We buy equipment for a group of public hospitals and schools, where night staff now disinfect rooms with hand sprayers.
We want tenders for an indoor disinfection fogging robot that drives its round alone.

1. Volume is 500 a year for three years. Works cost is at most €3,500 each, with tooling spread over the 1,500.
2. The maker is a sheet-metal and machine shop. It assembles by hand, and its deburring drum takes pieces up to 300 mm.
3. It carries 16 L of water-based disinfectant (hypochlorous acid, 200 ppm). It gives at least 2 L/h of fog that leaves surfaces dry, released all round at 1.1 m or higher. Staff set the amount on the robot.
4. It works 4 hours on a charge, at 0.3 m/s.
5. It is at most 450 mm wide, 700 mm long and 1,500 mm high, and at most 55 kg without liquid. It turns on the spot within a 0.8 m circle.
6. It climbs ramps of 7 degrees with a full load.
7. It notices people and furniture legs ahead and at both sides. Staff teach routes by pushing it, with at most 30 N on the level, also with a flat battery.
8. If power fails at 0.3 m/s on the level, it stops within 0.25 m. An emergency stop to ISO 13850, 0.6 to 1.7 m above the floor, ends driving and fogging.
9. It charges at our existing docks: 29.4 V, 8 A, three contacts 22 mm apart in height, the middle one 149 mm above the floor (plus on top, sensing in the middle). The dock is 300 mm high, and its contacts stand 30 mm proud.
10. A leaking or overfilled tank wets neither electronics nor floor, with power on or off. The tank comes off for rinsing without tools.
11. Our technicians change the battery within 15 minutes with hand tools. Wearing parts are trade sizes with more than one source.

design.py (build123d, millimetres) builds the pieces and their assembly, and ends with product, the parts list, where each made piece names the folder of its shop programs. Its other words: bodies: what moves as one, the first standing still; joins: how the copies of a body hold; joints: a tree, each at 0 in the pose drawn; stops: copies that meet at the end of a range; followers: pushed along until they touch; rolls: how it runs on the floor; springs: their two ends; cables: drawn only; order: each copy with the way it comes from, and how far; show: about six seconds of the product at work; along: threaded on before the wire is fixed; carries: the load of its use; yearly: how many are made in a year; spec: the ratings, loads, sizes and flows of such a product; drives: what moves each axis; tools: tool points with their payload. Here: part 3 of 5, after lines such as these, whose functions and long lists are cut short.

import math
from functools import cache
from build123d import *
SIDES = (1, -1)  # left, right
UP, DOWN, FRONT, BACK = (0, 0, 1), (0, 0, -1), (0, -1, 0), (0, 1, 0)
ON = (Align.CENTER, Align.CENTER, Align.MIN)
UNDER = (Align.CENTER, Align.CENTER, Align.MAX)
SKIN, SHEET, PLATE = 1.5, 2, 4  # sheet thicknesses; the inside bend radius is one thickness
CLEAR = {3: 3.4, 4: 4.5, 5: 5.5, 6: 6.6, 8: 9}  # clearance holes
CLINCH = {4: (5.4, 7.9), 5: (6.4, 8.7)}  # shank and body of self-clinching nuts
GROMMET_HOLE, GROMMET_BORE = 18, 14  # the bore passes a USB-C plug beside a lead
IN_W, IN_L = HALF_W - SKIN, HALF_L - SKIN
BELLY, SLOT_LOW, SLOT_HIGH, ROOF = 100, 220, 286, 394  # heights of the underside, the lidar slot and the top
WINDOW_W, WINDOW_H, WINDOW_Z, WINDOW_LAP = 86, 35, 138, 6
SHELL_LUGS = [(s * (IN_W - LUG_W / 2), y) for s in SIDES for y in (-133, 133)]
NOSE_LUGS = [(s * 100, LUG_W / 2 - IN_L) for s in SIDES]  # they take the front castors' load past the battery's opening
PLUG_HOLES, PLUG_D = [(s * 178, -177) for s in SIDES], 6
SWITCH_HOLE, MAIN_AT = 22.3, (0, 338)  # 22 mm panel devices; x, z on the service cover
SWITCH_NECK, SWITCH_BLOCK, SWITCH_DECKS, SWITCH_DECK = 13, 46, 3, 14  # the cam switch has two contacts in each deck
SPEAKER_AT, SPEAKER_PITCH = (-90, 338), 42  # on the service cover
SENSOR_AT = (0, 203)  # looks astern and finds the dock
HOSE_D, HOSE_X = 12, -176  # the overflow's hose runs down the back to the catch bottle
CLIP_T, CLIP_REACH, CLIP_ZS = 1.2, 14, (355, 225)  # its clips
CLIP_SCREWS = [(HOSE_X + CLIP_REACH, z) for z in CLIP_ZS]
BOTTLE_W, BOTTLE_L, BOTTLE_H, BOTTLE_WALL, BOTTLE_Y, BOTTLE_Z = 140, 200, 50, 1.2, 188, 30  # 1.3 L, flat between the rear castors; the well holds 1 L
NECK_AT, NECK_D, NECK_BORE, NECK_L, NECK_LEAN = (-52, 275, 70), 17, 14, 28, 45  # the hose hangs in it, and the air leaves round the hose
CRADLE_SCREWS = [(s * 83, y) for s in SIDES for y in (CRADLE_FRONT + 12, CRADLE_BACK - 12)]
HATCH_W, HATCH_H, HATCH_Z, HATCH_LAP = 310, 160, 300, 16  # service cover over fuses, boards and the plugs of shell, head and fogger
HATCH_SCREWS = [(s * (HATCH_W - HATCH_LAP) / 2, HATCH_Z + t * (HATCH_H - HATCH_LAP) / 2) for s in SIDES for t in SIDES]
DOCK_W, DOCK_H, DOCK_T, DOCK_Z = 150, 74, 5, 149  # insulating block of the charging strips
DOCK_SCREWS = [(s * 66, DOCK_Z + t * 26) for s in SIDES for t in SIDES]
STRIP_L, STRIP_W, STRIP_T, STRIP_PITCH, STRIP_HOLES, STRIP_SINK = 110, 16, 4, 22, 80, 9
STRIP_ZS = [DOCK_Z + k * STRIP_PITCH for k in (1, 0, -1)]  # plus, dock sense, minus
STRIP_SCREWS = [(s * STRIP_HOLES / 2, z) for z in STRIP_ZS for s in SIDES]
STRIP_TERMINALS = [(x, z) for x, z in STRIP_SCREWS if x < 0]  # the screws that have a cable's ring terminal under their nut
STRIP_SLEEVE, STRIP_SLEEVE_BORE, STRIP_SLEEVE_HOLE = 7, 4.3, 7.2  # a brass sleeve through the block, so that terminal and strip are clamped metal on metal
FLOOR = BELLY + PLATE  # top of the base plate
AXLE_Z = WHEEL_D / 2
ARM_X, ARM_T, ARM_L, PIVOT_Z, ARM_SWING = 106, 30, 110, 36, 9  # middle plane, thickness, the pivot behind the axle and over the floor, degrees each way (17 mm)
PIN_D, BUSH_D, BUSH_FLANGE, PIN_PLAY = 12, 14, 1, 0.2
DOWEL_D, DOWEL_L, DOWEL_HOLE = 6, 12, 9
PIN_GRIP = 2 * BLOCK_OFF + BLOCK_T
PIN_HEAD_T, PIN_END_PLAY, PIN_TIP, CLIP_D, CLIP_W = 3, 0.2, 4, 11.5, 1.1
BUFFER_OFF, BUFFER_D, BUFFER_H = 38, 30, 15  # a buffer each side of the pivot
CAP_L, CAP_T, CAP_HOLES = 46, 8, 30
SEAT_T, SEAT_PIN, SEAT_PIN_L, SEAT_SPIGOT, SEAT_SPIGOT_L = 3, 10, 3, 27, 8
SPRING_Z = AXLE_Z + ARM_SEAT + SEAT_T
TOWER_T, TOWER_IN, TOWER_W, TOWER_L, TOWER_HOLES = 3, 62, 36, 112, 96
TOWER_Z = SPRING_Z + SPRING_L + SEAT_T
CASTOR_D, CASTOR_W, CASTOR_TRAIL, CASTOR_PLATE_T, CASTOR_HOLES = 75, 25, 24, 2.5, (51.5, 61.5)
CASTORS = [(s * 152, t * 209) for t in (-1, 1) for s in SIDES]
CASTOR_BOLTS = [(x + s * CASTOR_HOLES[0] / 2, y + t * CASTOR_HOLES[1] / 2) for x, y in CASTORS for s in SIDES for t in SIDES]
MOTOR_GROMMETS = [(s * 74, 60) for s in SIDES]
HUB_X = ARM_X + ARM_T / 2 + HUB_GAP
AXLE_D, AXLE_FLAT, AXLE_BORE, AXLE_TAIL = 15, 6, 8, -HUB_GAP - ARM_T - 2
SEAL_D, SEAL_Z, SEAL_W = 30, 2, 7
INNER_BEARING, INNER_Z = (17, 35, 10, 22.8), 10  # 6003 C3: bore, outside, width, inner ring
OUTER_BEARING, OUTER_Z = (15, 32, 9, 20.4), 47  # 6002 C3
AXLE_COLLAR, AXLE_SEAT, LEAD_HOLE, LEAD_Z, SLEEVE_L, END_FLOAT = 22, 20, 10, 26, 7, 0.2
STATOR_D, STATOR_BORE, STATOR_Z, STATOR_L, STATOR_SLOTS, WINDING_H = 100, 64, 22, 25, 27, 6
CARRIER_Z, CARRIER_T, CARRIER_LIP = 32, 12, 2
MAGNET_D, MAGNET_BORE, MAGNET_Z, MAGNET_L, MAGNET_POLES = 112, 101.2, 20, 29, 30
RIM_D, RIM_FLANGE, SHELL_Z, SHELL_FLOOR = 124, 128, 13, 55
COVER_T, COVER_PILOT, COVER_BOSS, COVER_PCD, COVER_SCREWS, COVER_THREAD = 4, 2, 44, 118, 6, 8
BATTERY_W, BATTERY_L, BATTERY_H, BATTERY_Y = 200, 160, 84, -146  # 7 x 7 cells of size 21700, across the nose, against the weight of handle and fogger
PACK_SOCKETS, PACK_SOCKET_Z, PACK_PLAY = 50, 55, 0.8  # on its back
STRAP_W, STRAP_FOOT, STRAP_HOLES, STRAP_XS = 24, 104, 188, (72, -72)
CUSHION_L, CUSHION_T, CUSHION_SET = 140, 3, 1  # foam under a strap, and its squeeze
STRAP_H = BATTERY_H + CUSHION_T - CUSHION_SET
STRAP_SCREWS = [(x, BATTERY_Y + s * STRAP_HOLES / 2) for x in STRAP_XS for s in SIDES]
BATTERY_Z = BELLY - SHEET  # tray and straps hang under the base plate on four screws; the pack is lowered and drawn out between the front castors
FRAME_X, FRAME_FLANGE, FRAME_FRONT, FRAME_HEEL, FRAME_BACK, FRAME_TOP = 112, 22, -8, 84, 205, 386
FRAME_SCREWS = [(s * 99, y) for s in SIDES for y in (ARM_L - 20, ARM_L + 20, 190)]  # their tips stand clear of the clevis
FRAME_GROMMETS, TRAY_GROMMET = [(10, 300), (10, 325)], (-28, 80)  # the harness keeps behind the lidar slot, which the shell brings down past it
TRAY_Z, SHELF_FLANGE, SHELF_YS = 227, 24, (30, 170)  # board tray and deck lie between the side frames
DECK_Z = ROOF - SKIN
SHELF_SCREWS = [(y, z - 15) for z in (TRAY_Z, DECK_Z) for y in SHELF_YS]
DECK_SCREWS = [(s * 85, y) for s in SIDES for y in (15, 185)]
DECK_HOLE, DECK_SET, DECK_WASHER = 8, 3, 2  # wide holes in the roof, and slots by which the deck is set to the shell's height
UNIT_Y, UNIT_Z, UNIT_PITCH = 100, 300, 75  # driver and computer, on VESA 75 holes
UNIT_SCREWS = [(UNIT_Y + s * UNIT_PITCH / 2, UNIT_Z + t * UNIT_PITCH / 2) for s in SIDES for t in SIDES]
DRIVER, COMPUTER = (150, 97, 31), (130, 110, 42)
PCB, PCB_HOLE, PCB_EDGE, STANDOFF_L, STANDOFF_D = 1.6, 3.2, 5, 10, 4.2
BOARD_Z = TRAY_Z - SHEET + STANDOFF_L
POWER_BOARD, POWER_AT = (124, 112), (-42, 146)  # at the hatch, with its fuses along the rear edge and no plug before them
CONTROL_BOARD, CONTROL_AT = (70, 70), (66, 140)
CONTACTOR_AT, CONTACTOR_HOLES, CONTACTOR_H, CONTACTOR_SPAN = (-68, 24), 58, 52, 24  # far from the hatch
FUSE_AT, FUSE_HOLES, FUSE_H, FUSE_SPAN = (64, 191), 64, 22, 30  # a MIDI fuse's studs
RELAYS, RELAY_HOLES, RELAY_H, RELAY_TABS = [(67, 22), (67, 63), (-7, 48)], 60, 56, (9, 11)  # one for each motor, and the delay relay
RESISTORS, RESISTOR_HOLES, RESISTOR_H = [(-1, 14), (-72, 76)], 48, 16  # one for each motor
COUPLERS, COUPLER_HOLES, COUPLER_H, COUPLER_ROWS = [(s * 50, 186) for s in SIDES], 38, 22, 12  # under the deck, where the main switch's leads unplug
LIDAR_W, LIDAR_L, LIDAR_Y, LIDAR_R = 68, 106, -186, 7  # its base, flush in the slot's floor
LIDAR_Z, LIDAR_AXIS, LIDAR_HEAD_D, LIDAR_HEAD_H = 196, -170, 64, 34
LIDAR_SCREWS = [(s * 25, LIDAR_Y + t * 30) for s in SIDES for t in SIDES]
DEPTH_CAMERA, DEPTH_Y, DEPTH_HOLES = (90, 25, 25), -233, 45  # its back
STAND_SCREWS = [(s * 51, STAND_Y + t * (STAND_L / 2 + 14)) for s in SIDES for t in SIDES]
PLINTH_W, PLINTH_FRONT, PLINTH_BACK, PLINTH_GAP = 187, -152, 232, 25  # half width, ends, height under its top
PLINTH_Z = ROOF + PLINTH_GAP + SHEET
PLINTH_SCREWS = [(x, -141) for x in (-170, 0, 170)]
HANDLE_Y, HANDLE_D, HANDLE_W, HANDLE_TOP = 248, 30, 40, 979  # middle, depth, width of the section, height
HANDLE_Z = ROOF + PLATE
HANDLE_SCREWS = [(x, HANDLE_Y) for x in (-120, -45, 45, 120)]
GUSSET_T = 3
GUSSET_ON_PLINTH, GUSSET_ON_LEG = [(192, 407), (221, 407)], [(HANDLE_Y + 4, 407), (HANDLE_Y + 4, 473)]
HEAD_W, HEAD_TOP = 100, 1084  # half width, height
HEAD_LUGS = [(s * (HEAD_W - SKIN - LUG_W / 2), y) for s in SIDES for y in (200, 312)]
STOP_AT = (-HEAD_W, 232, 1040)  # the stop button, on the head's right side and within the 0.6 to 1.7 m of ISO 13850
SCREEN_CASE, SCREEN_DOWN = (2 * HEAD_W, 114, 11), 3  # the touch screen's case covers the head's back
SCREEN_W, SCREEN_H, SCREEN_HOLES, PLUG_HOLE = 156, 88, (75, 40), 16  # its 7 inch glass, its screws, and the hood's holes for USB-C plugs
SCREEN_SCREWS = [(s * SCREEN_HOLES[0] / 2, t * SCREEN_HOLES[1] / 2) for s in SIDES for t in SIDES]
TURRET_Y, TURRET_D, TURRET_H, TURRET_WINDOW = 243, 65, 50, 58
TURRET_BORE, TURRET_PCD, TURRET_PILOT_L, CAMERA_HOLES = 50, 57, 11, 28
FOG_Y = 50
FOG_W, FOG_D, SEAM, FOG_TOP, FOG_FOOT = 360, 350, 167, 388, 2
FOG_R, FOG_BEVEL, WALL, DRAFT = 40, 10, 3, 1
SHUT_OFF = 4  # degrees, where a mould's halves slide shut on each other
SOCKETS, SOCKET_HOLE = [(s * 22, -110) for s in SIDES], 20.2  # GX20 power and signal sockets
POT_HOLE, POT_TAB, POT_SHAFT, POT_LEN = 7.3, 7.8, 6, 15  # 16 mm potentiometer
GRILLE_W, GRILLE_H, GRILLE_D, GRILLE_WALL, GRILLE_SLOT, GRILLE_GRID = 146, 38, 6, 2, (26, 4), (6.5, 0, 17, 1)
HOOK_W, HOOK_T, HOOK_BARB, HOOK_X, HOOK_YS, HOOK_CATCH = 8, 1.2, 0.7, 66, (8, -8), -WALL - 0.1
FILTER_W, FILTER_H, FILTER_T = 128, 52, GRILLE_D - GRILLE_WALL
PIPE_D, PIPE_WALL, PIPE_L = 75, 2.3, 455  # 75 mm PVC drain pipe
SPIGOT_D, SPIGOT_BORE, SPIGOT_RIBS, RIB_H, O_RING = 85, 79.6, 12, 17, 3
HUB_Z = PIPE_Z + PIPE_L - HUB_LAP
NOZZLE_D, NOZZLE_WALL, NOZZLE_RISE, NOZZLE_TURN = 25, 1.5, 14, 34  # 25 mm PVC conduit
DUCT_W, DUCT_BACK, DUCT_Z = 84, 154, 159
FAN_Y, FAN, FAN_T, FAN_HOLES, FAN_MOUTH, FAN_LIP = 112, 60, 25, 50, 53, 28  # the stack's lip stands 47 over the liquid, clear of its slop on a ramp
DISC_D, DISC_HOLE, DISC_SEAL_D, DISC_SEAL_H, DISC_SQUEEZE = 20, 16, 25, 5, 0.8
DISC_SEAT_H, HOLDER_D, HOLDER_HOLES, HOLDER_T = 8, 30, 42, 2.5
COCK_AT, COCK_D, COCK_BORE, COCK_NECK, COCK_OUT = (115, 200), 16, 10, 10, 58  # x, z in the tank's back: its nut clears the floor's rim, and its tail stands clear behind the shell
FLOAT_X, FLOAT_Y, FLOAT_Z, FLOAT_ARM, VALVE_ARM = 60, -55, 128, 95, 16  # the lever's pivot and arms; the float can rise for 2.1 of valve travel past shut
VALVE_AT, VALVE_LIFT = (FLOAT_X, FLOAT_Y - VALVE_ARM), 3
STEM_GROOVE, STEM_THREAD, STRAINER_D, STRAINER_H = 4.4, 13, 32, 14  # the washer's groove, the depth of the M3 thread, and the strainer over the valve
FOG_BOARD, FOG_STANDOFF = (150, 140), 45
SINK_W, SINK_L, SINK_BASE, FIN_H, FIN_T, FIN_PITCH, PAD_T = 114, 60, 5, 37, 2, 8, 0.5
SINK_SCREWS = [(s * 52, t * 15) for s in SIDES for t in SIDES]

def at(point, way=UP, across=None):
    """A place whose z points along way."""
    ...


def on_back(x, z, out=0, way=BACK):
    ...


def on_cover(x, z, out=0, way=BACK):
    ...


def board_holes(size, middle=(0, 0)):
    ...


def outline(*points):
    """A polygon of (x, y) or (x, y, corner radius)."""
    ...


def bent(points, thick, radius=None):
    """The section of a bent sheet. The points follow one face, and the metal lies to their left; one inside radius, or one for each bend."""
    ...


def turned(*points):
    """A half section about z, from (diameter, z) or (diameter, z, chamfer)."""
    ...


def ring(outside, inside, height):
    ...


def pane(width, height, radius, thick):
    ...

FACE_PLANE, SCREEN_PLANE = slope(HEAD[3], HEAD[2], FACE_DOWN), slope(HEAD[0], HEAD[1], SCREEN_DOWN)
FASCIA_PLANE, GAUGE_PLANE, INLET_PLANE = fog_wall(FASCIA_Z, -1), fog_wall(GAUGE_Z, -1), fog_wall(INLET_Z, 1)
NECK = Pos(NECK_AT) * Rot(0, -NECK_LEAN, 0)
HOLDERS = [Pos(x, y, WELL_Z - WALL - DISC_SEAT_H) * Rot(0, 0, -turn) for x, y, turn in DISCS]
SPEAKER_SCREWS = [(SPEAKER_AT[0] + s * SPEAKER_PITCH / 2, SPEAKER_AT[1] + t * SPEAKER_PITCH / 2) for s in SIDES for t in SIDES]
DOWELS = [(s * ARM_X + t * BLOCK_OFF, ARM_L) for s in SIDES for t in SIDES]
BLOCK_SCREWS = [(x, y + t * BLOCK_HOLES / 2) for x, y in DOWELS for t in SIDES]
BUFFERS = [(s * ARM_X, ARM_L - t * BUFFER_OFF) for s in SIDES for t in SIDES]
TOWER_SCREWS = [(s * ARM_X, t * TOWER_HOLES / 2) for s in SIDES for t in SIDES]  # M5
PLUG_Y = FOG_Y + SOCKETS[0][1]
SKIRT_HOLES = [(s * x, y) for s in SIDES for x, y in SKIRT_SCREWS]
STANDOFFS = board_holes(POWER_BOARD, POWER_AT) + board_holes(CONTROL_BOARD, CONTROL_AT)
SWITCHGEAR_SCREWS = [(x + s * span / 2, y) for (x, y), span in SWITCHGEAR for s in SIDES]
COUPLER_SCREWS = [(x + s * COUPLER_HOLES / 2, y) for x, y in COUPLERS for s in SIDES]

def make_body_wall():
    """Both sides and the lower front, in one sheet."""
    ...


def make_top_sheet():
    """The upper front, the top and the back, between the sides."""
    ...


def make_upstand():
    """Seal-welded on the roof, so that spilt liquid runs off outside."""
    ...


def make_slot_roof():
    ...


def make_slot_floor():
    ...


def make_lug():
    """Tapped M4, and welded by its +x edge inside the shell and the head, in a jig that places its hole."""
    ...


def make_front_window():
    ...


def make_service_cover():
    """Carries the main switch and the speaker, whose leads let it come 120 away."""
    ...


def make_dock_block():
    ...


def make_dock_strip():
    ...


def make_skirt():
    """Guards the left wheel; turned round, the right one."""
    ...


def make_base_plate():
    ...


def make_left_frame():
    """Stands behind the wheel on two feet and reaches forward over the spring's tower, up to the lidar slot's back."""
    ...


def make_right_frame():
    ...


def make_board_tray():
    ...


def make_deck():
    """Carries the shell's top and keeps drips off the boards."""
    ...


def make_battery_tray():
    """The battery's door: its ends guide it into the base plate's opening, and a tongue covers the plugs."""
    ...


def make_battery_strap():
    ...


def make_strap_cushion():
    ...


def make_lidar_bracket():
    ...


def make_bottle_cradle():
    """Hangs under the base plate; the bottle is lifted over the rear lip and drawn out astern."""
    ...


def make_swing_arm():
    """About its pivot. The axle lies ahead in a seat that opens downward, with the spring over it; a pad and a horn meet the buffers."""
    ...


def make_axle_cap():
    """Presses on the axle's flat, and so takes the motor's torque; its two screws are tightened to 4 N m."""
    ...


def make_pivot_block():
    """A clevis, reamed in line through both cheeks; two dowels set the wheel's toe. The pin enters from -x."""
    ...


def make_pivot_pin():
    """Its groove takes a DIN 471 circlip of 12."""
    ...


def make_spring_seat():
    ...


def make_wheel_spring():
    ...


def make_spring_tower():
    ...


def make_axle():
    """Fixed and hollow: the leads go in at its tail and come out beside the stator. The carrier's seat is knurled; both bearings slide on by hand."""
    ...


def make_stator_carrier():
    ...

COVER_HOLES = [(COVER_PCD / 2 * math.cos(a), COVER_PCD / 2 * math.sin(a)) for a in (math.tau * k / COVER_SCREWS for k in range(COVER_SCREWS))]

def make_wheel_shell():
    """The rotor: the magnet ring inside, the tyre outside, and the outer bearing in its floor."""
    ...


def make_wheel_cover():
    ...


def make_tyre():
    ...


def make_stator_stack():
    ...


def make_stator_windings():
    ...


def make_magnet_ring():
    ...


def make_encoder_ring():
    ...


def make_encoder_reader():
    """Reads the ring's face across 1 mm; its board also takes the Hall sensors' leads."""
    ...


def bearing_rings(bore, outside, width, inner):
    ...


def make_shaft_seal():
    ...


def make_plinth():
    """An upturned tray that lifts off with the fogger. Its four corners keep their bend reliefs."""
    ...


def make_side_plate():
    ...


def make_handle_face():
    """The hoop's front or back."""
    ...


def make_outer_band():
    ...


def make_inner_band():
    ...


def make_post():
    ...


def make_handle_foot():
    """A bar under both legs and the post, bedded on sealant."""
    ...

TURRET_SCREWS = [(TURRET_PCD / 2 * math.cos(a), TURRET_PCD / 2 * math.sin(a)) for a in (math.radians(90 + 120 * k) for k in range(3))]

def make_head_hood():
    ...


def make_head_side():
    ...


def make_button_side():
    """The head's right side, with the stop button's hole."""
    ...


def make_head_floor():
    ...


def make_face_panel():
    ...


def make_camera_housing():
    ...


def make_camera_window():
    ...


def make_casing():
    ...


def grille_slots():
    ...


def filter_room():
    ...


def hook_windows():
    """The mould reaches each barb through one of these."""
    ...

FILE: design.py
def make_air_grille():
    """A pocket that stays on the casing, open at the top."""
    root = HOOK_X - (FILTER_T - HOOK_CATCH) * math.tan(math.radians(SHUT_OFF))
    hook = [(root - HOOK_T, FILTER_T), (HOOK_X - HOOK_T, HOOK_CATCH - 3), (HOOK_X - 0.4, HOOK_CATCH - 3), (HOOK_X + HOOK_BARB, HOOK_CATCH - 0.5),
            (HOOK_X + HOOK_BARB, HOOK_CATCH), (HOOK_X, HOOK_CATCH), (root, FILTER_T)]
    with BuildPart() as grille:
        extrude(outline((-GRILLE_W / 2, -GRILLE_H / 2, 8), (GRILLE_W / 2, -GRILLE_H / 2, 8), (GRILLE_W / 2, GRILLE_H / 2, 0.5), (-GRILLE_W / 2, GRILLE_H / 2, 0.5)),
                amount=GRILLE_D, taper=2 * DRAFT)
        add(filter_room(), mode=Mode.SUBTRACT)
        extrude(grille_slots(), amount=GRILLE_D, mode=Mode.SUBTRACT)
        for side in SIDES:
            for y in HOOK_YS:
                extrude(Plane.XZ.offset(y) * outline(*[(side * x, z) for x, z in hook]), amount=HOOK_W / 2, both=True)
        add(hook_windows(), mode=Mode.SUBTRACT)
    return grille.part


def make_air_filter():
    """Stands in the grille's pocket and is drawn out upward by its top edge, past the handle's post."""
    return pane(FILTER_W, FILTER_H, 6, FILTER_T)


def sink_section():
    """Fins down, under the discs' power stages."""
    count = int((SINK_W - FIN_T) / FIN_PITCH) + 1
    fins = [(x + dx, z) for x in (k * FIN_PITCH - SINK_W / 2 for k in range(count))
            for dx, z in ((0, -SINK_BASE), (0, -SINK_BASE - FIN_H), (FIN_T, -SINK_BASE - FIN_H), (FIN_T, -SINK_BASE))]
    return [(SINK_W / 2, 0), (-SINK_W / 2, 0), *fins[1:-1]]


def make_heat_sink():
    with BuildPart() as sink:
        extrude(Plane.XZ * outline(*sink_section()), amount=SINK_L / 2, both=True)
        with Locations(*SINK_SCREWS):
            Hole(3 / 2, SINK_BASE)
    return sink.part


def bare_board(size, more=()):
    with BuildPart() as board:
        add(pane(*size, 3, PCB))
        with Locations(*board_holes(size), *more):
            Hole(PCB_HOLE / 2)
    return board.part


def make_power_board():
    return bare_board(POWER_BOARD)


def make_control_board():
    return bare_board(CONTROL_BOARD)


def make_fog_board():
    return bare_board(FOG_BOARD, SINK_SCREWS)


# ---------------------------------------------------------------- standard parts

def button_screw(d, length):
    """ISO 7380."""
    head, tall, key = {3: (5.7, 1.65, 2), 4: (7.6, 2.2, 2.5), 5: (9.5, 2.75, 3), 6: (10.5, 3.3, 4)}[d]
    with BuildPart() as screw:
        revolve(turned((0, -length), (d, -length, 0.1 * d), (d, 0), (head, 0), (head, 0.2 * tall), (0.8 * head, 0.65 * tall), (0.5 * head, tall), (0, tall)), Axis.Z)
        with BuildSketch(Plane.XY.offset(tall)):
            RegularPolygon(key / 2, 6, major_radius=False)
        extrude(amount=-0.6 * tall, mode=Mode.SUBTRACT)
    return screw.part


def cap_screw(d, length):
    """ISO 4762."""
    head, key = {3: (5.5, 2.5), 6: (10, 5), 8: (13, 6)}[d]
    with BuildPart() as screw:
        revolve(turned((0, -length), (d, -length, 0.1 * d), (d, 0), (head, 0), (head, d, 0.1 * d), (0, d)), Axis.Z)
        with BuildSketch(Plane.XY.offset(d)):
            RegularPolygon(key / 2, 6, major_radius=False)
        extrude(amount=-0.55 * d, mode=Mode.SUBTRACT)
    return screw.part

def sunk_screw(d, length):
    """ISO 10642."""
    with BuildPart() as screw:
        revolve(turned((0, -length), (d, -length, 0.1 * d), (d, -0.62 * d), (2.24 * d, 0), (0, 0)), Axis.Z)
        with BuildSketch():
            RegularPolygon(0.31 * d, 6, major_radius=False)
        extrude(amount=-0.45 * d, mode=Mode.SUBTRACT)
    return screw.part


def tapping_screw(d, length):
    with BuildPart() as screw:
        revolve(turned((0, -length), (0.2 * d, -length), (d, 0.8 * d - length), (d, 0), (1.9 * d, 0), (1.9 * d, 0.48 * d), (1.25 * d, 0.83 * d), (0, 0.83 * d)), Axis.Z)
        with Locations((0, 0, 0.83 * d)):
            with PolarLocations(0, 2, angular_range=180):
                Box(d, 0.22 * d, 0.5 * d, align=UNDER, mode=Mode.SUBTRACT)
    return screw.part


def hex_nut(d, flats, tall, insert=0.0):
    """With an insert, ISO 10511."""
    with BuildPart() as nut:
        with BuildSketch():
            RegularPolygon(flats / 2, 6, major_radius=False)
        extrude(amount=tall)
        if insert:
            with Locations((0, 0, tall)):
                Cone(0.47 * flats, 0.4 * flats, insert, align=ON)
        Hole(d / 2)
    return nut.part


def clinch_nut(d):
    shank, body = CLINCH[d]
    with BuildPart() as nut:
        revolve(turned((d, -0.9), (shank, -0.9), (shank, 0), (body, 0), (body, 2), (d, 2)), Axis.Z)
    return nut.part


def clinch_stud(d, length):
    """Its head, which is pressed flush into the sheet, is left off."""
    with BuildPart() as stud:
        revolve(turned((0, 0), (d, 0), (d, length, 0.1 * d), (0, length)), Axis.Z)
    return stud.part


def standoff(d, flats, length, stud=0):
    with BuildPart() as spacer:
        with BuildSketch():
            RegularPolygon(flats / 2, 6, major_radius=False)
        extrude(amount=length)
        with Locations((0, 0, length)):
            Cylinder(d / 2, 8, align=UNDER, mode=Mode.SUBTRACT)
        if stud:
            Cylinder(d / 2, stud, align=UNDER)
        else:
            Cylinder(d / 2, 8, align=ON, mode=Mode.SUBTRACT)
    return spacer.part


def plain_pin(d, length):
    with BuildPart() as pin:
        Cylinder(d / 2, length, align=ON)
        chamfer(pin.edges().filter_by(GeomType.CIRCLE), d / 10)
    return pin.part


def make_hose_clip():
    """A P-clip, drawn closed; the hose runs along y."""
    r = HOSE_D / 2 + CLIP_T
    with BuildPart() as clip:
        with BuildSketch(Plane.XZ):
            with Locations((0, r)):
                Circle(r)
            Rectangle(CLIP_REACH + 5, 2 * CLIP_T, align=Align.MIN)
            with Locations((0, r)):
                Circle(HOSE_D / 2, mode=Mode.SUBTRACT)
        extrude(amount=5, both=True)
        with Locations((CLIP_REACH, 0, 0)):
            Hole(4.4 / 2)
    return clip.part


def make_circlip():
    """DIN 471, 12 x 1."""
    with BuildPart() as clip:
        with BuildSketch():
            with Locations((0, 0.4)):
                Circle(7.2)
            with Locations((0, -6.6)):
                RectangleRounded(10, 4, 1)
            Circle(CLIP_D / 2, mode=Mode.SUBTRACT)
            Rectangle(3.3, 12, align=(Align.CENTER, Align.MAX), mode=Mode.SUBTRACT)
            with Locations((-3.4, -6.8), (3.4, -6.8)):
                Circle(0.85, mode=Mode.SUBTRACT)
        extrude(amount=1)
    return clip.part


def make_bush():
    with BuildPart() as bush:
        revolve(turned((PIN_D, -11), (BUSH_D, -11, 0.4), (BUSH_D, 0), (20, 0), (20, BUSH_FLANGE), (PIN_D, BUSH_FLANGE)), Axis.Z)
    return bush.part


def make_buffer():
    with BuildPart() as rubber:
        revolve(Plane.XZ * outline((0, -BUFFER_H), (0.42 * BUFFER_D, -BUFFER_H, 1.8), (BUFFER_D / 2, 0), (BUFFER_D / 2 - 1, 0), (BUFFER_D / 2 - 1, -2), (0, -2)), Axis.Z)
    return rubber.part


def make_buffer_stud():
    with BuildPart() as stud:
        revolve(turned((0, -2), (BUFFER_D - 2, -2), (BUFFER_D - 2, 0), (8, 0), (8, 20, 0.8), (0, 20)), Axis.Z)
    return stud.part


def make_grommet(thick=PLATE):
    with BuildPart() as grommet:
        flange, lip = GROMMET_HOLE + 3.5, GROMMET_HOLE + 1.8
        revolve(turned((GROMMET_BORE, -thick - 2), (GROMMET_HOLE - 1, -thick - 2), (lip, -thick), (GROMMET_HOLE, -thick), (GROMMET_HOLE, 0), (flange, 0),
                       (flange, 2, 0.6), (GROMMET_BORE, 2)), Axis.Z)
    return grommet.part


def make_pipe_seal():
    with BuildPart() as seal:
        Torus((PIPE_D + O_RING) / 2, O_RING / 2)
    return seal.part


def make_hole_plug():
    with BuildPart() as plug:
        revolve(turned((0, 1.6), (4.5, 1.3), (8.5, 0.6), (8.5, 0), (PLUG_D - 0.1, 0), (PLUG_D - 0.1, -SKIN), (PLUG_D + 0.6, -SKIN - 0.6), (PLUG_D - 1.1, -7),
                       (PLUG_D - 2.1, -7), (PLUG_D - 2.1, 0), (0, 0)), Axis.Z)
        with Locations((0, 0, -0.8)):
            with PolarLocations(PLUG_D / 2, 4):
                Box(3, 1.2, 7, align=UNDER, mode=Mode.SUBTRACT)  # slots between the fingers
    return plug.part


# ---------------------------------------------------------------- bought units

CASTOR_CROWN, CASTOR_AXLE = -CASTOR_PLATE_T - 9, CASTOR_D / 2 - BELLY


def make_castor_plate():
    with BuildPart() as plate:
        with BuildSketch():
            RectangleRounded(67, 77, 6)
            with GridLocations(*CASTOR_HOLES, 2, 2):
                Circle(8.2 / 2, mode=Mode.SUBTRACT)
        extrude(amount=-CASTOR_PLATE_T)
        revolve(turned((0, -CASTOR_PLATE_T), (36, -CASTOR_PLATE_T), (46, CASTOR_CROWN + 4.7), (10, CASTOR_CROWN + 4.7), (10, CASTOR_CROWN - 2.7),
                       (15, CASTOR_CROWN - 2.7), (10, CASTOR_CROWN - 5), (0, CASTOR_CROWN - 5)), Axis.Z)  # upper ball race and king pin
    return plate.part


def make_castor_fork():
    with BuildPart() as fork:
        extrude(Plane.XZ * bent([(18.5, -BELLY), (18.5, CASTOR_CROWN), (-18.5, CASTOR_CROWN), (-18.5, -BELLY)], 2.5, 3.5), amount=CASTOR_D, both=True)
        side = outline((-25, CASTOR_CROWN + 1), (-25, CASTOR_CROWN - 9), (CASTOR_TRAIL - 2, CASTOR_AXLE - 14, 8), (CASTOR_TRAIL + 14, CASTOR_AXLE - 5, 8), (25, CASTOR_CROWN + 1))
        extrude(Plane.YZ * side, amount=CASTOR_D, both=True, mode=Mode.INTERSECT)
        with Locations((0, 0, CASTOR_CROWN)):  # lower ball race
            Cone(25, 23, 4.5, align=ON)
            Cylinder(5.1, 20, mode=Mode.SUBTRACT)
        with Locations(at((0, CASTOR_TRAIL, CASTOR_AXLE), (1, 0, 0))):
            Cylinder(4, 49)
        for s in SIDES:  # the axle bolt's head and nut
            with BuildSketch(Plane((s * 18.5, CASTOR_TRAIL, CASTOR_AXLE), z_dir=(s, 0, 0))):
                RegularPolygon(6.4, 6, major_radius=False)
            extrude(amount=5.2)
    return fork.part


def make_castor_wheel():
    half = [(4.1, 15.8), (9.2, 15.8), (9.2, 5), (25, 5), (25, CASTOR_W / 2 - 1), (28.5, CASTOR_W / 2 - 1), (28.5, CASTOR_W / 2), (CASTOR_D / 2, CASTOR_W / 2, 4)]
    with BuildPart() as wheel:
        revolve(Plane.XZ * outline(*half, *[(p[0], -p[1], *p[2:]) for p in half[::-1]]), Axis.Z)
    return wheel.part


def make_battery():
    with BuildPart() as battery:
        Box(BATTERY_W, BATTERY_L, BATTERY_H, align=ON)
        chamfer(battery.edges(), 3)
        with Locations(*[(s * PACK_SOCKETS / 2, BATTERY_L / 2, PACK_SOCKET_Z) for s in SIDES]):  # keyed sockets for the load and the charger
            Box(26, 16, 12)
    return battery.part


def make_lidar_base():
    tall = SLOT_LOW + 0.5 - LIDAR_Z
    with BuildPart() as base:
        add(pane(LIDAR_W, LIDAR_L, LIDAR_R, tall))
        with Locations((0, LIDAR_AXIS - LIDAR_Y, tall)):
            Cylinder(10, 12, align=ON)  # spindle
        with Locations(*[(x, y - LIDAR_Y, 0) for x, y in LIDAR_SCREWS]):
            Cylinder(3 / 2, 7, align=ON, mode=Mode.SUBTRACT)
        with Locations((-LIDAR_W / 2, 0, 10)):
            Box(8, 14, 7, mode=Mode.SUBTRACT)  # socket
    return base.part


def make_lidar_head():
    with BuildPart() as head:
        revolve(turned((20.2, 0.5), (LIDAR_HEAD_D, 0.5), (LIDAR_HEAD_D, LIDAR_HEAD_H, 4), (0, LIDAR_HEAD_H), (0, 12.2), (20.2, 12.2)), Axis.Z)
        with Locations(*[at((s * 12, -LIDAR_HEAD_D / 2, 21), BACK) for s in SIDES]):  # laser and receiver
            Cylinder(5.5, 14, mode=Mode.SUBTRACT)
    return head.part


def make_depth_camera():
    """From its back, looking along z."""
    wide, high, deep = DEPTH_CAMERA
    with BuildPart() as camera:
        add(pane(wide, high, 11, deep))
        with Locations(*[(x, 0, deep) for x in (-30, -8, 12, 30)]):
            Hole(4.5, 1)
        with GridLocations(DEPTH_HOLES, 0, 2, 1):
            Cylinder(3 / 2, 6, align=ON, mode=Mode.SUBTRACT)
    return camera.part


def finned_case(size, fins):
    """An aluminium case on VESA 75 holes, with a bay for its plugs at each end."""
    length, wide, tall = size
    with BuildPart() as case:
        add(pane(length, wide, 3, tall))
        with Locations((0, 0, tall)):
            with GridLocations(0, (wide - 8) / fins, 1, fins):
                Box(length, 4, 6, align=UNDER, mode=Mode.SUBTRACT)
        with Locations(*[(s * length / 2, 0, 15) for s in SIDES]):
            Box(10, wide - 14, 13, mode=Mode.SUBTRACT)
        with GridLocations(UNIT_PITCH, UNIT_PITCH, 2, 2):
            Cylinder(4 / 2, 8, align=ON, mode=Mode.SUBTRACT)
    return case.part


def eared_case(length, wide, tall, holes):
    """A moulded case with two fixing ears."""
    with BuildPart() as case:
        add(pane(length, wide, 4, tall))
        add(pane(holes + 12, 16, 4, 3))
        with GridLocations(holes, 0, 2, 1):
            Hole(CLEAR[4] / 2)
    return case.part


def studded_case(length, wide, tall, holes, studs):
    with BuildPart() as case:
        add(eared_case(length, wide, tall - 8, holes))
        with Locations(*[(s * studs / 2, 0, tall - 8) for s in SIDES]):
            Cylinder(5, 3, align=ON)
            Cylinder(2.5, 8, align=ON)
    return case.part


def relay_case():
    """Its rows of tabs, along x: the coil, the contacts that are closed at rest, the commons, the contacts that close."""
    with BuildPart() as relay:
        add(eared_case(36, 38, RELAY_H - 8, RELAY_HOLES))
        with Locations((0, 0, RELAY_H)):
            with GridLocations(*RELAY_TABS, 4, 3):
                Box(0.8, 6.3, 8, align=UNDER)
    return relay.part


def make_brake_resistor():
    with BuildPart() as resistor:
        add(eared_case(36, 22, RESISTOR_H, RESISTOR_HOLES))
        with Locations((0, 0, RESISTOR_H)):
            with GridLocations(0, 5, 1, 4):
                Box(36, 2, 3, align=UNDER, mode=Mode.SUBTRACT)
    return resistor.part


def make_coupler():
    """Two keyed sockets back to back: the frame's plug goes in the front one, the main switch's in the rear one."""
    with BuildPart() as coupler:
        add(eared_case(28, 26, COUPLER_H, COUPLER_HOLES))
        with Locations((0, 0, COUPLER_H)):
            with GridLocations(0, COUPLER_ROWS, 1, 2):
                Box(22, 8, 10, align=UNDER, mode=Mode.SUBTRACT)
    return coupler.part


def make_dock_sensor():
    with BuildPart() as sensor:
        revolve(turned((0, -20), (22, -20, 1), (22, 0), (27, 0), (27, 4, 1), (18, 4), (18, 3), (0, 3)), Axis.Z)
    return sensor.part


def make_stop_body():
    with BuildPart() as body:
        revolve(turned((0, -13), (22, -13), (22, 0), (29.5, 0), (29.5, 11, 1), (18.3, 11), (18.3, 5.2), (0, 5.2)), Axis.Z)
    return body.part


def make_stop_head():
    with BuildPart() as head:
        revolve(Plane.XZ * outline((0, 10.2), (9, 10.2), (9, 20), (20, 20, 1.5), (20, 39, 9.5), (0, 39)), Axis.Z)
    return head.part


def make_contact_block():
    """Clips on the end of a 22 mm panel device."""
    with BuildPart() as block:
        with Locations((0, 0, -13)):
            Box(29.5, 29.5, 6, align=UNDER)
        with Locations((0, 0, -19)):
            with GridLocations(10, 0, 2, 1):
                Box(9.7, 38, 28, align=UNDER)
        with Locations((0, 0, -47)):
            with GridLocations(10, 28, 2, 2):
                Cylinder(3.2, 4, mode=Mode.SUBTRACT)  # terminal screws
    return block.part


def make_switch_body():
    with BuildPart() as body:
        revolve(turned((0, -13), (22, -13), (22, 0), (32, 0), (32, 5, 1), (12.2, 5), (12.2, -5), (0, -5)), Axis.Z)
    return body.part


def make_cam_switch():
    long = SWITCH_DECKS * SWITCH_DECK
    with BuildPart() as block:
        with BuildSketch(Plane.XY.offset(-SWITCH_NECK)):
            RectangleRounded(SWITCH_BLOCK, SWITCH_BLOCK, 5)
        extrude(amount=-long)
        with BuildSketch(*[Plane.XZ.offset(s * SWITCH_BLOCK / 2) for s in SIDES]):  # terminal screws
            with Locations((0, -SWITCH_NECK - long / 2)):
                with GridLocations(20, SWITCH_DECK, 2, SWITCH_DECKS):
                    Circle(3.8)
        extrude(amount=2, both=True, mode=Mode.SUBTRACT)
    return block.part


def make_switch_knob():
    with BuildPart() as knob:
        revolve(turned((0, -4.8), (12, -4.8), (12, 5.2), (28, 5.2), (28, 10, 1), (0, 10)), Axis.Z)
        with BuildSketch(Plane.XY.offset(10)):
            SlotOverall(34, 8, rotation=90)
        extrude(amount=12)
    return knob.part


def make_speaker():
    """From its flange's front, which lies on the wall."""
    with BuildPart() as speaker:
        add(pane(52, 52, 5, 2))
        revolve(turned((0, 2), (47, 2), (42, 18), (40, 18), (40, 32, 0.5), (0, 32)), Axis.Z)
        Cone(22, 8, 14, align=ON, mode=Mode.SUBTRACT)
        with GridLocations(SPEAKER_PITCH, SPEAKER_PITCH, 2, 2):
            Hole(CLEAR[3] / 2)
    return speaker.part


def make_screen():
    """The glass, flush in its case."""
    with BuildPart() as screen:
        with BuildSketch(Plane.XY.offset(SCREEN_CASE[2])):
            RectangleRounded(SCREEN_W, SCREEN_H, 2)
        extrude(amount=-3)
    return screen.part


def make_screen_case():
    """From the hood's outer face."""
    wide, high, thick = SCREEN_CASE
    with BuildPart() as case:
        add(pane(wide, high, 4, thick))
        fillet(case.edges().group_by(Axis.Z)[-1], 1.5)
        chamfer(case.edges().group_by(Axis.Z)[0], 0.8)
        add(make_screen(), mode=Mode.SUBTRACT)
        with Locations(*SCREEN_SCREWS):
            Cylinder(3 / 2, 6, align=ON, mode=Mode.SUBTRACT)
    return case.part


def make_ceiling_camera():
    with BuildPart() as camera:
        revolve(turned((0, 0), (40, 0), (40, 28, 1), (18, 28), (18, 45, 1), (12, 45), (12, 44), (0, 44)), Axis.Z)
        with GridLocations(CAMERA_HOLES, 0, 2, 1):
            Cylinder(3 / 2, 7, align=ON, mode=Mode.SUBTRACT)
    return camera.part


def make_pot_body():
    with BuildPart() as body:
        revolve(turned((0, -8.5), (16.5, -8.5, 0.8), (16.5, 0), (7, 0), (7, 7), (POT_SHAFT + 0.12, 7), (POT_SHAFT + 0.12, -1.5), (0, -1.5)), Axis.Z)
        with Locations((0, -9, -3)):
            Box(14, 8, 1.4)  # the track's board
        with Locations(*[(x, -14, -3) for x in (-5, 0, 5)]):
            Box(2.2, 7, 0.5)
        with Locations((POT_TAB, 0, 0)):
            Box(0.9, 2.4, 1.5, align=ON)  # keeps it from turning
    return body.part


def make_pot_shaft():
    with BuildPart() as shaft:
        revolve(turned((0, -1.4), (POT_SHAFT, -1.4), (POT_SHAFT, POT_LEN, 0.5), (0, POT_LEN)), Axis.Z)
        with Locations((0, 0, POT_LEN)):  # the slit lets the knurled halves spring
            Box(POT_SHAFT, 1, 7.5, align=UNDER, mode=Mode.SUBTRACT)
    return shaft.part


def make_lamp():
    with BuildPart() as lamp:
        revolve(Plane.XZ * outline((0, 0), (1.9, 0), (1.9, 1), (1.5, 1), (1.5, 5.16, 1.4), (0, 5.16)), Axis.Z)
        Box(3, 0.5, 4, align=UNDER)
    return lamp.part


def make_fan_frame():
    """From its outlet face, with the air going to -z."""
    with BuildPart() as frame:
        with BuildSketch(Plane.XY, Plane.XY.offset(FAN_T - 4)):
            RectangleRounded(FAN, FAN, 4)
        extrude(amount=4)
        Cylinder(FAN / 2 - 0.2, FAN_T, align=ON)
        Cylinder(57 / 2, FAN_T, align=ON, mode=Mode.SUBTRACT)
        Cylinder(31 / 2, 3, align=ON)
        with PolarLocations(22, 3, start_angle=-90):
            Box(14.5, 3.8, 3, align=ON)
        Cylinder(2, 12, align=ON)
        with GridLocations(FAN_HOLES, FAN_HOLES, 2, 2):
            Hole(4.3 / 2)
    return frame.part


def make_fan_rotor():
    with BuildPart() as rotor:
        with Locations((0, 0, 14)):
            with PolarLocations(20, 7):
                Box(14, 17, 1, rotation=(42, 0, 0))
        Cylinder(27.6, FAN_T, align=ON, mode=Mode.INTERSECT)
        revolve(turned((4.1, 3.4), (31, 3.4), (31, FAN_T - 0.5, 1), (0, FAN_T - 0.5), (0, 12.1), (4.1, 12.1)), Axis.Z)
    return rotor.part


def make_piezo_disc():
    with BuildPart() as disc:
        with Locations((0, 0, DISC_SEAL_H / 2)):
            Cylinder(DISC_D / 2, 1.3)
    return disc.part


def make_disc_seal():
    with BuildPart() as seal:
        add(ring(DISC_SEAL_D, DISC_HOLE, DISC_SEAL_H))
        add(make_piezo_disc(), mode=Mode.SUBTRACT)
    return seal.part


def make_level_switch():
    """From its flange: a float for too little liquid and one for too much on a stem, and an M8 thread below."""
    floats = [corner for low in (14, 43) for corner in ((7, low), (19, low, 1), (19, low + 16, 1), (7, low + 16), (7, low + 19), (11, low + 19), (11, low + 21), (7, low + 21))]
    with BuildPart() as switch:
        revolve(turned((0, -12), (8, -12), (8, 0), (15, 0), (15, 4), (7, 4), *floats[:-1], (0, floats[-1][1])), Axis.Z)
    return switch.part


def make_drain_cock():
    """From the tank's outer face, shut. Its tail takes a hose, and is drawn with its cap on."""
    end = COCK_OUT + 10
    with BuildPart() as cock:
        revolve(turned((COCK_BORE, -COCK_NECK), (COCK_D, -COCK_NECK), (COCK_D, 0), (24, 0), (24, 3), (18, 3), (18, end, 1), (0, end),
                       (0, COCK_OUT - 12), (COCK_BORE, COCK_OUT - 12)), Axis.Z)
        with Locations(at((0, 0, COCK_OUT), FRONT)):
            Cylinder(5, 32, align=ON)
        with Locations(at((0, -22, COCK_OUT), FRONT)):  # cap
            Cylinder(7, 12, align=ON)
        with Locations((0, 12, COCK_OUT)):  # lever
            Box(30, 8, 8)
    return cock.part


def make_strainer():
    """Its mesh is left off the windows."""
    with BuildPart() as cage:
        revolve(turned((STRAINER_D - 3, 0), (STRAINER_D + 8, 0), (STRAINER_D + 8, 1.5), (STRAINER_D, 1.5), (STRAINER_D, STRAINER_H, 1), (0, STRAINER_H),
                       (0, STRAINER_H - 1.5), (STRAINER_D - 3, STRAINER_H - 1.5)), Axis.Z)
        with Locations((0, 0, 1.5)):
            with PolarLocations(STRAINER_D / 2, 8):
                Box(6, 8, STRAINER_H - 4, align=ON, mode=Mode.SUBTRACT)
    return cage.part


def make_catch_bottle():
    with BuildPart() as bottle:
        for wall, neck, mode in ((0, NECK_D, Mode.ADD), (BOTTLE_WALL, NECK_BORE, Mode.SUBTRACT)):
            with BuildPart(mode=mode) as body:
                with Locations((0, BOTTLE_Y, BOTTLE_Z + wall)):
                    Box(BOTTLE_W - 2 * wall, BOTTLE_L - 2 * wall, BOTTLE_H - 2 * wall, align=ON)
                fillet(body.edges(), 4 - wall)
            with Locations(NECK):
                Cylinder(neck / 2, NECK_L, align=ON, mode=mode)
    return bottle.part


def round_socket(pins):
    """GX20, from the panel's back; the plug comes from +z."""
    with BuildPart() as socket:
        revolve(turned((0, -8.5), (20, -8.5), (20, -2.5), (24, -2.5), (24, 0), (20, 0), (20, 13, 0.4), (17, 13), (17, 1), (0, 1)), Axis.Z)
        with Locations((0, 8.5, 1)):  # slot for the plug's key
            Box(2.2, 1.2, 12, align=ON, mode=Mode.SUBTRACT)
        with Locations((0, 0, -8.5)):
            with PolarLocations(5.5, pins):
                Cylinder(1.25, 5, align=UNDER)
    return socket.part


def make_round_plug():
    """GX20 cable plug with its ring screwed home, from the panel's back."""
    with BuildPart() as plug:
        revolve(turned((0, 1), (16.7, 1), (16.7, 13), (20, 13), (20, 5.5), (23.5, 5.5), (23.5, 16.6), (21, 16.6), (21, 35), (14, 38), (14, 46), (10, 46), (10, 30), (0, 30)), Axis.Z)
    return plug.part


def make_thermal_pad():
    """It reaches under the sink's screws, so that they don't bend the board."""
    with BuildPart() as pad:
        add(pane(SINK_W, SINK_L, 1, PAD_T))
        with Locations(*SINK_SCREWS):
            Hole(CLEAR[3] / 2)
    return pad.part


# ---------------------------------------------------------------- places

FOG = Pos(0, FOG_Y, PLINTH_Z)
PIVOTS = [Pos(s * ARM_X, ARM_L, PIVOT_Z) for s in SIDES]
AXLE_CAPS = [Pos(s * ARM_X, 0, AXLE_Z - AXLE_FLAT - CAP_T) for s in SIDES]
MOTORS = [at((s * HUB_X, 0, AXLE_Z), (s, 0, 0), (0, s, 0)) for s in SIDES]
PINS = [at((s * (ARM_X - PIN_GRIP / 2), ARM_L, PIVOT_Z), (s, 0, 0)) for s in SIDES]
SIDEWAYS = Plane.YZ.location  # for pieces drawn as seen from the side
HALF_TURNS = [Rot(0, 0, 0), Rot(0, 0, 180)]
FLIP = Rot(180, 0, 0)
HANDLE = Pos(0, HANDLE_Y, 0)
TURRET = Pos(0, TURRET_Y, HEAD_TOP)
STOP = at(STOP_AT, (-1, 0, 0), BACK)
PANEL, INLET = FOG * FASCIA_PLANE.location, FOG * INLET_PLANE.location
HUB = FOG * Pos(0, 0, HUB_Z) * Rot(0, 0, NOZZLE_TURN)
LEVER = FOG * Pos(FLOAT_X, FLOAT_Y, FLOAT_Z)
VALVE = FOG * Pos(*VALVE_AT, 0)
FAN_PLACE = FOG * Pos(0, FAN_Y, DUCT_Z - WALL) * FLIP
OUTLETS = [FOG * Pos(x, y, FOG_FOOT + WALL) * FLIP for x, y in SOCKETS]
SEALS = [place * Pos(0, 0, DISC_SEAT_H - DISC_SEAL_H + DISC_SQUEEZE / 2) for place in HOLDERS]


def spots(places, z, way=UP):
    return [at((x, y, z), way) for x, y in places]


def flanks(places, x, inward=False):
    """Places on both sides of the robot, looking outward or inward."""
    return [at((s * x, y, z), (-s if inward else s, 0, 0)) for s in SIDES for y, z in places]


def copies(places, piece, frame=Location()):
    return [frame * place * piece for place in places]


if __name__ == "__main__":
    m3x6, m3x8, m4x6, m4x8, m5x8, m5x10 = (button_screw(*size) for size in ((3, 6), (3, 8), (4, 6), (4, 8), (5, 8), (5, 10)))
    clinch4, clinch5, lock_nut8, tapping29 = clinch_nut(4), clinch_nut(5), hex_nut(8, 13, 6.8, 2.4), tapping_screw(2.9, 9.5)
    inner_bearing, outer_bearing = bearing_rings(*INNER_BEARING), bearing_rings(*OUTER_BEARING)
    lug, panel_nut, socket_nut, round_plug = make_lug(), ring(29, 22, 6), hex_nut(20, 23, 2), make_round_plug()
    assembly = Compound(children=[
        Location() * make_base_plate(),  # Base plate-1
        *copies([place * turn for place, turn in zip(PIVOTS, HALF_TURNS)], make_pivot_block()),  # Pivot block
        *copies(spots(DOWELS, FLOOR, DOWN), plain_pin(DOWEL_D, DOWEL_L)),  # Block dowel
        *copies(spots(BLOCK_SCREWS, FLOOR), cap_screw(6, 16)),  # Block screw
        *copies(spots(BUFFERS, BELLY), make_buffer()),  # Buffer
        *copies(spots(BUFFERS, BELLY), make_buffer_stud()),  # Buffer stud
        *copies(spots(BUFFERS, FLOOR), lock_nut8),  # Buffer nut
        *copies(spots(TOWER_SCREWS, FLOOR + TOWER_T), m5x8),  # Tower screw
        *copies([Pos(s * ARM_X, 0, 0) for s in SIDES], make_spring_tower()),  # Spring tower
        *copies([at((s * ARM_X, 0, z), way) for s in SIDES for z, way in ((SPRING_Z - SEAT_T, UP), (TOWER_Z, DOWN))], make_spring_seat()),  # Spring seat
        *copies([Pos(s * ARM_X, 0, SPRING_Z) for s in SIDES], make_wheel_spring()),  # Wheel spring
        *copies(PINS, make_pivot_pin()),  # Pivot pin
        *copies([place * Pos(0, 0, PIN_GRIP + PIN_END_PLAY + 0.05) for place in PINS], make_circlip()),  # Circlip
        *copies(PIVOTS, make_swing_arm()),  # Swing arm
        *copies([place * at((s * ARM_T / 2, 0, 0), (s, 0, 0)) for place in PIVOTS for s in SIDES], make_bush()),  # Pivot bush
        *copies(AXLE_CAPS, make_axle_cap()),  # Axle cap
        *copies([place * at((0, s * CAP_HOLES / 2, 0), DOWN) for place in AXLE_CAPS for s in SIDES], cap_screw(6, 20)),  # Cap screw
        *copies(MOTORS, make_axle()),  # Axle
        *copies([place * at((0, -AXLE_COLLAR / 2 - 1, LEAD_Z), BACK) for place in MOTORS], ring(LEAD_HOLE + 0.3, AXLE_BORE, SLEEVE_L)),  # Lead grommet
        *copies(MOTORS, make_stator_carrier()),  # Stator carrier
        *copies([place * Pos(0, 0, STATOR_Z) for place in MOTORS], make_stator_stack()),  # Stator stack
        *copies([place * Pos(0, 0, STATOR_Z) for place in MOTORS], make_stator_windings()),  # Stator windings
        *copies([place * Pos(0, 0, CARRIER_Z) for place in MOTORS], make_encoder_reader()),  # Encoder reader
        *copies([place * Pos(0, 0, INNER_Z) for place in MOTORS], inner_bearing[0]),  # Cover bearing inner ring
        *copies([place * Pos(0, 0, INNER_Z) for place in MOTORS], inner_bearing[1]),  # Cover bearing outer ring
        *copies([place * Pos(0, 0, OUTER_Z) for place in MOTORS], outer_bearing[0]),  # Shell bearing inner ring
        *copies([place * Pos(0, 0, OUTER_Z) for place in MOTORS], outer_bearing[1]),  # Shell bearing outer ring
        *copies(MOTORS, make_wheel_shell()),  # Wheel shell
        *copies(MOTORS, make_wheel_cover()),  # Wheel cover
        *copies(MOTORS, make_tyre()),  # Tyre
        *copies([place * Pos(0, 0, MAGNET_Z) for place in MOTORS], make_magnet_ring()),  # Magnet ring
        *copies([place * Pos(0, 0, SHELL_Z + COVER_PILOT) for place in MOTORS], make_encoder_ring()),  # Encoder ring
        *copies([place * Pos(0, 0, SEAL_Z) for place in MOTORS], make_shaft_seal()),  # Shaft seal
        *copies([place * spot for place in MOTORS for spot in spots(COVER_HOLES, SHELL_Z - COVER_T, DOWN)], cap_screw(3, 10)),  # Cover screw
        *copies([Pos(x, y, BELLY) for x, y in CASTORS], make_castor_plate()),  # Castor plate
        *copies([Pos(x, y, BELLY) for x, y in CASTORS], make_castor_fork()),  # Castor fork
        *copies([at((x, y + CASTOR_TRAIL, CASTOR_D / 2), (1, 0, 0)) for x, y in CASTORS], make_castor_wheel()),  # Castor wheel
        *copies(spots(CASTOR_BOLTS, FLOOR), cap_screw(8, 16)),  # Castor screw
        *copies(spots(CASTOR_BOLTS, BELLY - CASTOR_PLATE_T, DOWN), lock_nut8),  # Castor nut
        *copies(HALF_TURNS, make_skirt()),  # Skirt
        *copies(spots(SKIRT_HOLES, BELLY - SHEET, DOWN), m4x6),  # Skirt screw
        *copies(spots(MOTOR_GROMMETS, FLOOR) + spots([(0, HANDLE_Y)], ROOF, DOWN) + spots([(0, HANDLE_Y)], HANDLE_TOP + SHEET), make_grommet()),  # Grommet
        *copies(flanks(FRAME_GROMMETS, FRAME_X) + spots([TRAY_GROMMET], TRAY_Z), make_grommet(SHEET)),  # Frame grommet
        Location() * make_bottle_cradle(),  # Bottle cradle-1
        *copies(spots(CRADLE_SCREWS, BELLY - SHEET, DOWN), m4x6),  # Cradle screw
        Location() * make_catch_bottle(),  # Catch bottle-1
        Location() * make_battery_tray(),  # Battery tray-1
        Pos(0, BATTERY_Y, BATTERY_Z) * make_battery(),  # Battery-1
        *copies([Pos(x, BATTERY_Y, BATTERY_Z) for x in STRAP_XS], make_battery_strap()),  # Battery strap
        *copies([Pos(x, BATTERY_Y, BATTERY_Z + STRAP_H - CUSHION_T) for x in STRAP_XS], make_strap_cushion()),  # Strap cushion
        *copies(spots(STRAP_SCREWS, BATTERY_Z - SHEET, DOWN), m4x8),  # Strap screw
        at((0, DEPTH_Y, WINDOW_Z), FRONT, (1, 0, 0)) * make_depth_camera(),  # Depth camera-1
        *copies([at((s * DEPTH_HOLES / 2, DEPTH_Y + SHEET, WINDOW_Z), BACK) for s in SIDES], m3x6),  # Depth camera screw
        Location() * make_lidar_bracket(),  # Lidar bracket-1
        Pos(0, LIDAR_Y, LIDAR_Z) * make_lidar_base(),  # Lidar base-1
        Pos(0, LIDAR_AXIS, SLOT_LOW + 0.5) * make_lidar_head(),  # Lidar head-1
        *copies(spots(LIDAR_SCREWS, LIDAR_Z - SHEET, DOWN), m3x6),  # Lidar screw
        *copies(spots(STAND_SCREWS, FLOOR + SHEET), m4x6),  # Bracket screw
        Location() * make_left_frame(),  # Left frame-1
        Location() * make_right_frame(),  # Right frame-1
        *copies(spots(FRAME_SCREWS, FLOOR + SHEET), m4x6),  # Frame screw

        at((FRAME_X, UNIT_Y, UNIT_Z), (1, 0, 0), BACK) * finned_case(DRIVER, 9),  # Motor driver-1
        at((-FRAME_X, UNIT_Y, UNIT_Z), (-1, 0, 0), BACK) * finned_case(COMPUTER, 12),  # Computer-1
        *copies(flanks(UNIT_SCREWS, FRAME_X - SHEET, inward=True), m4x8),  # Unit screw
        Location() * make_board_tray(),  # Board tray-1
        Location() * make_deck(),  # Deck-1
        *copies(flanks(SHELF_SCREWS, FRAME_X - 2 * SHEET, inward=True), clinch5),  # Shelf nut
        *copies(flanks(SHELF_SCREWS, FRAME_X), m5x8),  # Shelf screw
        *copies(spots(STANDOFFS, TRAY_Z - SHEET), ring(STANDOFF_D, 3, STANDOFF_L)),  # Board standoff
        Pos(*POWER_AT, BOARD_Z) * make_power_board(),  # Power board-1
        Pos(*CONTROL_AT, BOARD_Z) * make_control_board(),  # Control board-1
        *copies(spots(STANDOFFS, BOARD_Z + PCB), m3x6),  # Board screw
        Pos(*CONTACTOR_AT, TRAY_Z) * studded_case(44, 44, CONTACTOR_H, CONTACTOR_HOLES, CONTACTOR_SPAN),  # Contactor-1
        Pos(*FUSE_AT, TRAY_Z) * studded_case(52, 24, FUSE_H, FUSE_HOLES, FUSE_SPAN),  # Main fuse-1
        *copies(spots(RELAYS[:2], TRAY_Z), relay_case()),  # Brake relay
        Pos(*RELAYS[2], TRAY_Z) * relay_case(),  # Delay relay-1
        *copies(spots(RESISTORS, TRAY_Z), make_brake_resistor()),  # Brake resistor
        Pos(*COUPLERS[0], DECK_Z - SHEET) * FLIP * make_coupler(),  # Switch coupler-1
        Pos(*COUPLERS[1], DECK_Z - SHEET) * FLIP * make_coupler(),  # Shell coupler-1
        *copies(spots(SWITCHGEAR_SCREWS, TRAY_Z - SHEET, DOWN), clinch4),  # Switchgear nut
        *copies(spots(SWITCHGEAR_SCREWS, TRAY_Z + 3), m4x8),  # Switchgear screw
        *copies(spots(COUPLER_SCREWS, DECK_Z, DOWN), clinch_stud(4, 12)),  # Coupler stud
        *copies(spots(COUPLER_SCREWS, DECK_Z - SHEET - 3, DOWN), hex_nut(4, 7, 3.2, 1.8)),  # Coupler nut
        *copies(spots(DECK_SCREWS, DECK_Z - SHEET, DOWN), clinch5),  # Deck nut
        Location() * make_body_wall(),  # Body wall-1
        Location() * make_top_sheet(),  # Top sheet-1
        Pos(0, PLUG_Y, ROOF) * make_upstand(),  # Upstand-1
        Location() * make_slot_roof(),  # Slot roof-1
        Location() * make_slot_floor(),  # Slot floor-1
        *[Pos(x, y, z) * HALF_TURNS[x < 0] * lug for places, z in ((SHELL_LUGS, FLOOR), (HEAD_LUGS, HANDLE_TOP + SHEET)) for x, y in places],  # Lug
        *[Pos(x, y, FLOOR) * Rot(0, 0, -90) * lug for x, y in NOSE_LUGS],  # Lug
        *copies(spots(SHELL_LUGS + NOSE_LUGS, BELLY, DOWN), m4x8),  # Shell screw
        *copies(spots(DECK_SCREWS, ROOF), ring(16, 5.3, DECK_WASHER)),  # Deck washer
        *copies(spots(DECK_SCREWS, ROOF + DECK_WASHER), m5x10),  # Deck screw
        *copies(spots(PLINTH_SCREWS, DECK_Z, DOWN) + [on_back(x, z, -SKIN, FRONT) for x, z in HATCH_SCREWS + DOCK_SCREWS + CLIP_SCREWS], clinch4),  # Shell nut
        *copies(spots(HANDLE_SCREWS, DECK_Z, DOWN), clinch5),  # Handle nut
        *copies(spots(PLUG_HOLES, ROOF), make_hole_plug()),  # Hole plug
        at((0, -IN_L, WINDOW_Z), BACK, (1, 0, 0)) * make_front_window(),  # Front window-1
        on_back(0, HATCH_Z) * make_service_cover(),  # Service cover-1
        *copies([on_back(x, z, SKIN) for x, z in HATCH_SCREWS], m4x6),  # Service cover screw
        on_back(0, DOCK_Z) * make_dock_block(),  # Dock block-1
        *copies([on_back(x, z, DOCK_T) for x, z in DOCK_SCREWS], button_screw(4, 10)),  # Dock screw
        *copies([on_back(0, z, DOCK_T) for z in STRIP_ZS], make_dock_strip()),  # Dock strip
        *copies([on_back(x, z, DOCK_T + STRIP_T) for x, z in STRIP_SCREWS], sunk_screw(4, 16)),  # Strip screw
        *copies([on_back(x, z) for x, z in STRIP_TERMINALS], ring(STRIP_SLEEVE, STRIP_SLEEVE_BORE, DOCK_T)),  # Strip sleeve
        *copies([on_back(x, z, 0, FRONT) for x, z in STRIP_SCREWS], hex_nut(4, 7, 3.2, 1.8)),  # Strip nut
        on_back(*SENSOR_AT) * make_dock_sensor(),  # Dock sensor-1
        on_back(*SENSOR_AT, -SKIN, FRONT) * panel_nut,  # Dock sensor nut-1
        *copies([on_back(HOSE_X, z) for z in CLIP_ZS], make_hose_clip()),  # Hose clip
        *copies([on_back(x, z, 2 * CLIP_T) for x, z in CLIP_SCREWS], m4x8),  # Clip screw
        STOP * make_stop_body(),  # Stop button body-1
        STOP * make_stop_head(),  # Stop button head-1
        STOP * Pos(0, 0, -SKIN) * FLIP * panel_nut,  # Stop button nut-1
        STOP * make_contact_block(),  # Stop button contacts-1
        on_cover(*MAIN_AT) * make_switch_body(),  # Main switch body-1
        on_cover(*MAIN_AT) * make_switch_knob(),  # Main switch knob-1
        on_cover(*MAIN_AT, -SKIN, FRONT) * panel_nut,  # Main switch nut-1
        on_cover(*MAIN_AT) * make_cam_switch(),  # Main switch contacts-1
        on_cover(*SPEAKER_AT, -SKIN, FRONT) * make_speaker(),  # Speaker-1
        *copies([on_cover(x, z) for x, z in SPEAKER_SCREWS], m3x8),  # Speaker screw
        *copies([on_cover(x, z, -SKIN - 2, FRONT) for x, z in SPEAKER_SCREWS], hex_nut(3, 5.5, 2.4)),  # Speaker nut
        Location() * make_plinth(),  # Plinth-1
        *copies(spots(PLINTH_SCREWS, ROOF), standoff(4, 7, PLINTH_GAP, 8)),  # Plinth standoff
        *copies(spots(PLINTH_SCREWS, PLINTH_Z), m4x8),  # Plinth screw
        *copies(flanks(GUSSET_ON_PLINTH, PLINTH_W - SHEET, inward=True), clinch5),  # Plinth nut
        *copies([Pos(x, 0, 0) * SIDEWAYS for x in (PLINTH_W, -PLINTH_W - GUSSET_T)], make_side_plate()),  # Side plate
        *copies(flanks(GUSSET_ON_PLINTH + GUSSET_ON_LEG, PLINTH_W + GUSSET_T), m5x8),  # Side plate screw
        HANDLE * Pos(0, 0, ROOF) * make_handle_foot(),  # Handle foot-1
        *copies([Pos(0, s * (HANDLE_D - SKIN) / 2, 0) * Plane.XZ.location for s in SIDES], make_handle_face(), HANDLE),  # Handle face
        HANDLE * make_outer_band(),  # Outer band-1
        *copies(HALF_TURNS, make_inner_band(), HANDLE),  # Inner band
        HANDLE * Pos(0, 0, HANDLE_Z) * make_post(),  # Post-1
        *copies(flanks(GUSSET_ON_LEG, PLINTH_W - SKIN, inward=True), clinch5),  # Leg nut
        *copies(spots(HANDLE_SCREWS, HANDLE_Z), m5x10),  # Handle screw
        Location() * make_head_floor(),  # Head floor-1
        Location() * make_head_hood(),  # Head hood-1
        Pos(HEAD_W - SKIN / 2, 0, 0) * SIDEWAYS * make_head_side(),  # Head side-1
        Pos(SKIN / 2 - HEAD_W, 0, 0) * SIDEWAYS * make_button_side(),  # Button side-1
        *copies(spots(HEAD_LUGS, HANDLE_TOP, DOWN), m4x6),  # Head screw
        FACE_PLANE.location * make_face_panel(),  # Face panel-1
        SCREEN_PLANE.location * make_screen(),  # Touch screen-1
        SCREEN_PLANE.location * make_screen_case(),  # Screen case-1
        *copies(spots(SCREEN_SCREWS, -SKIN, DOWN), m3x6, SCREEN_PLANE.location),  # Screen screw
        TURRET * make_ceiling_camera(),  # Ceiling camera-1
        *copies(spots([(s * CAMERA_HOLES / 2, 0) for s in SIDES], -SKIN, DOWN), m3x6, TURRET),  # Ceiling camera screw
        TURRET * make_camera_housing(),  # Camera housing-1
        *copies(spots(TURRET_SCREWS, -SKIN, DOWN), tapping29, TURRET),  # Housing screw
        TURRET * Pos(0, 0, TURRET_H - SHEET) * make_camera_window(),  # Camera window-1
        FOG * make_casing(),  # Casing-1
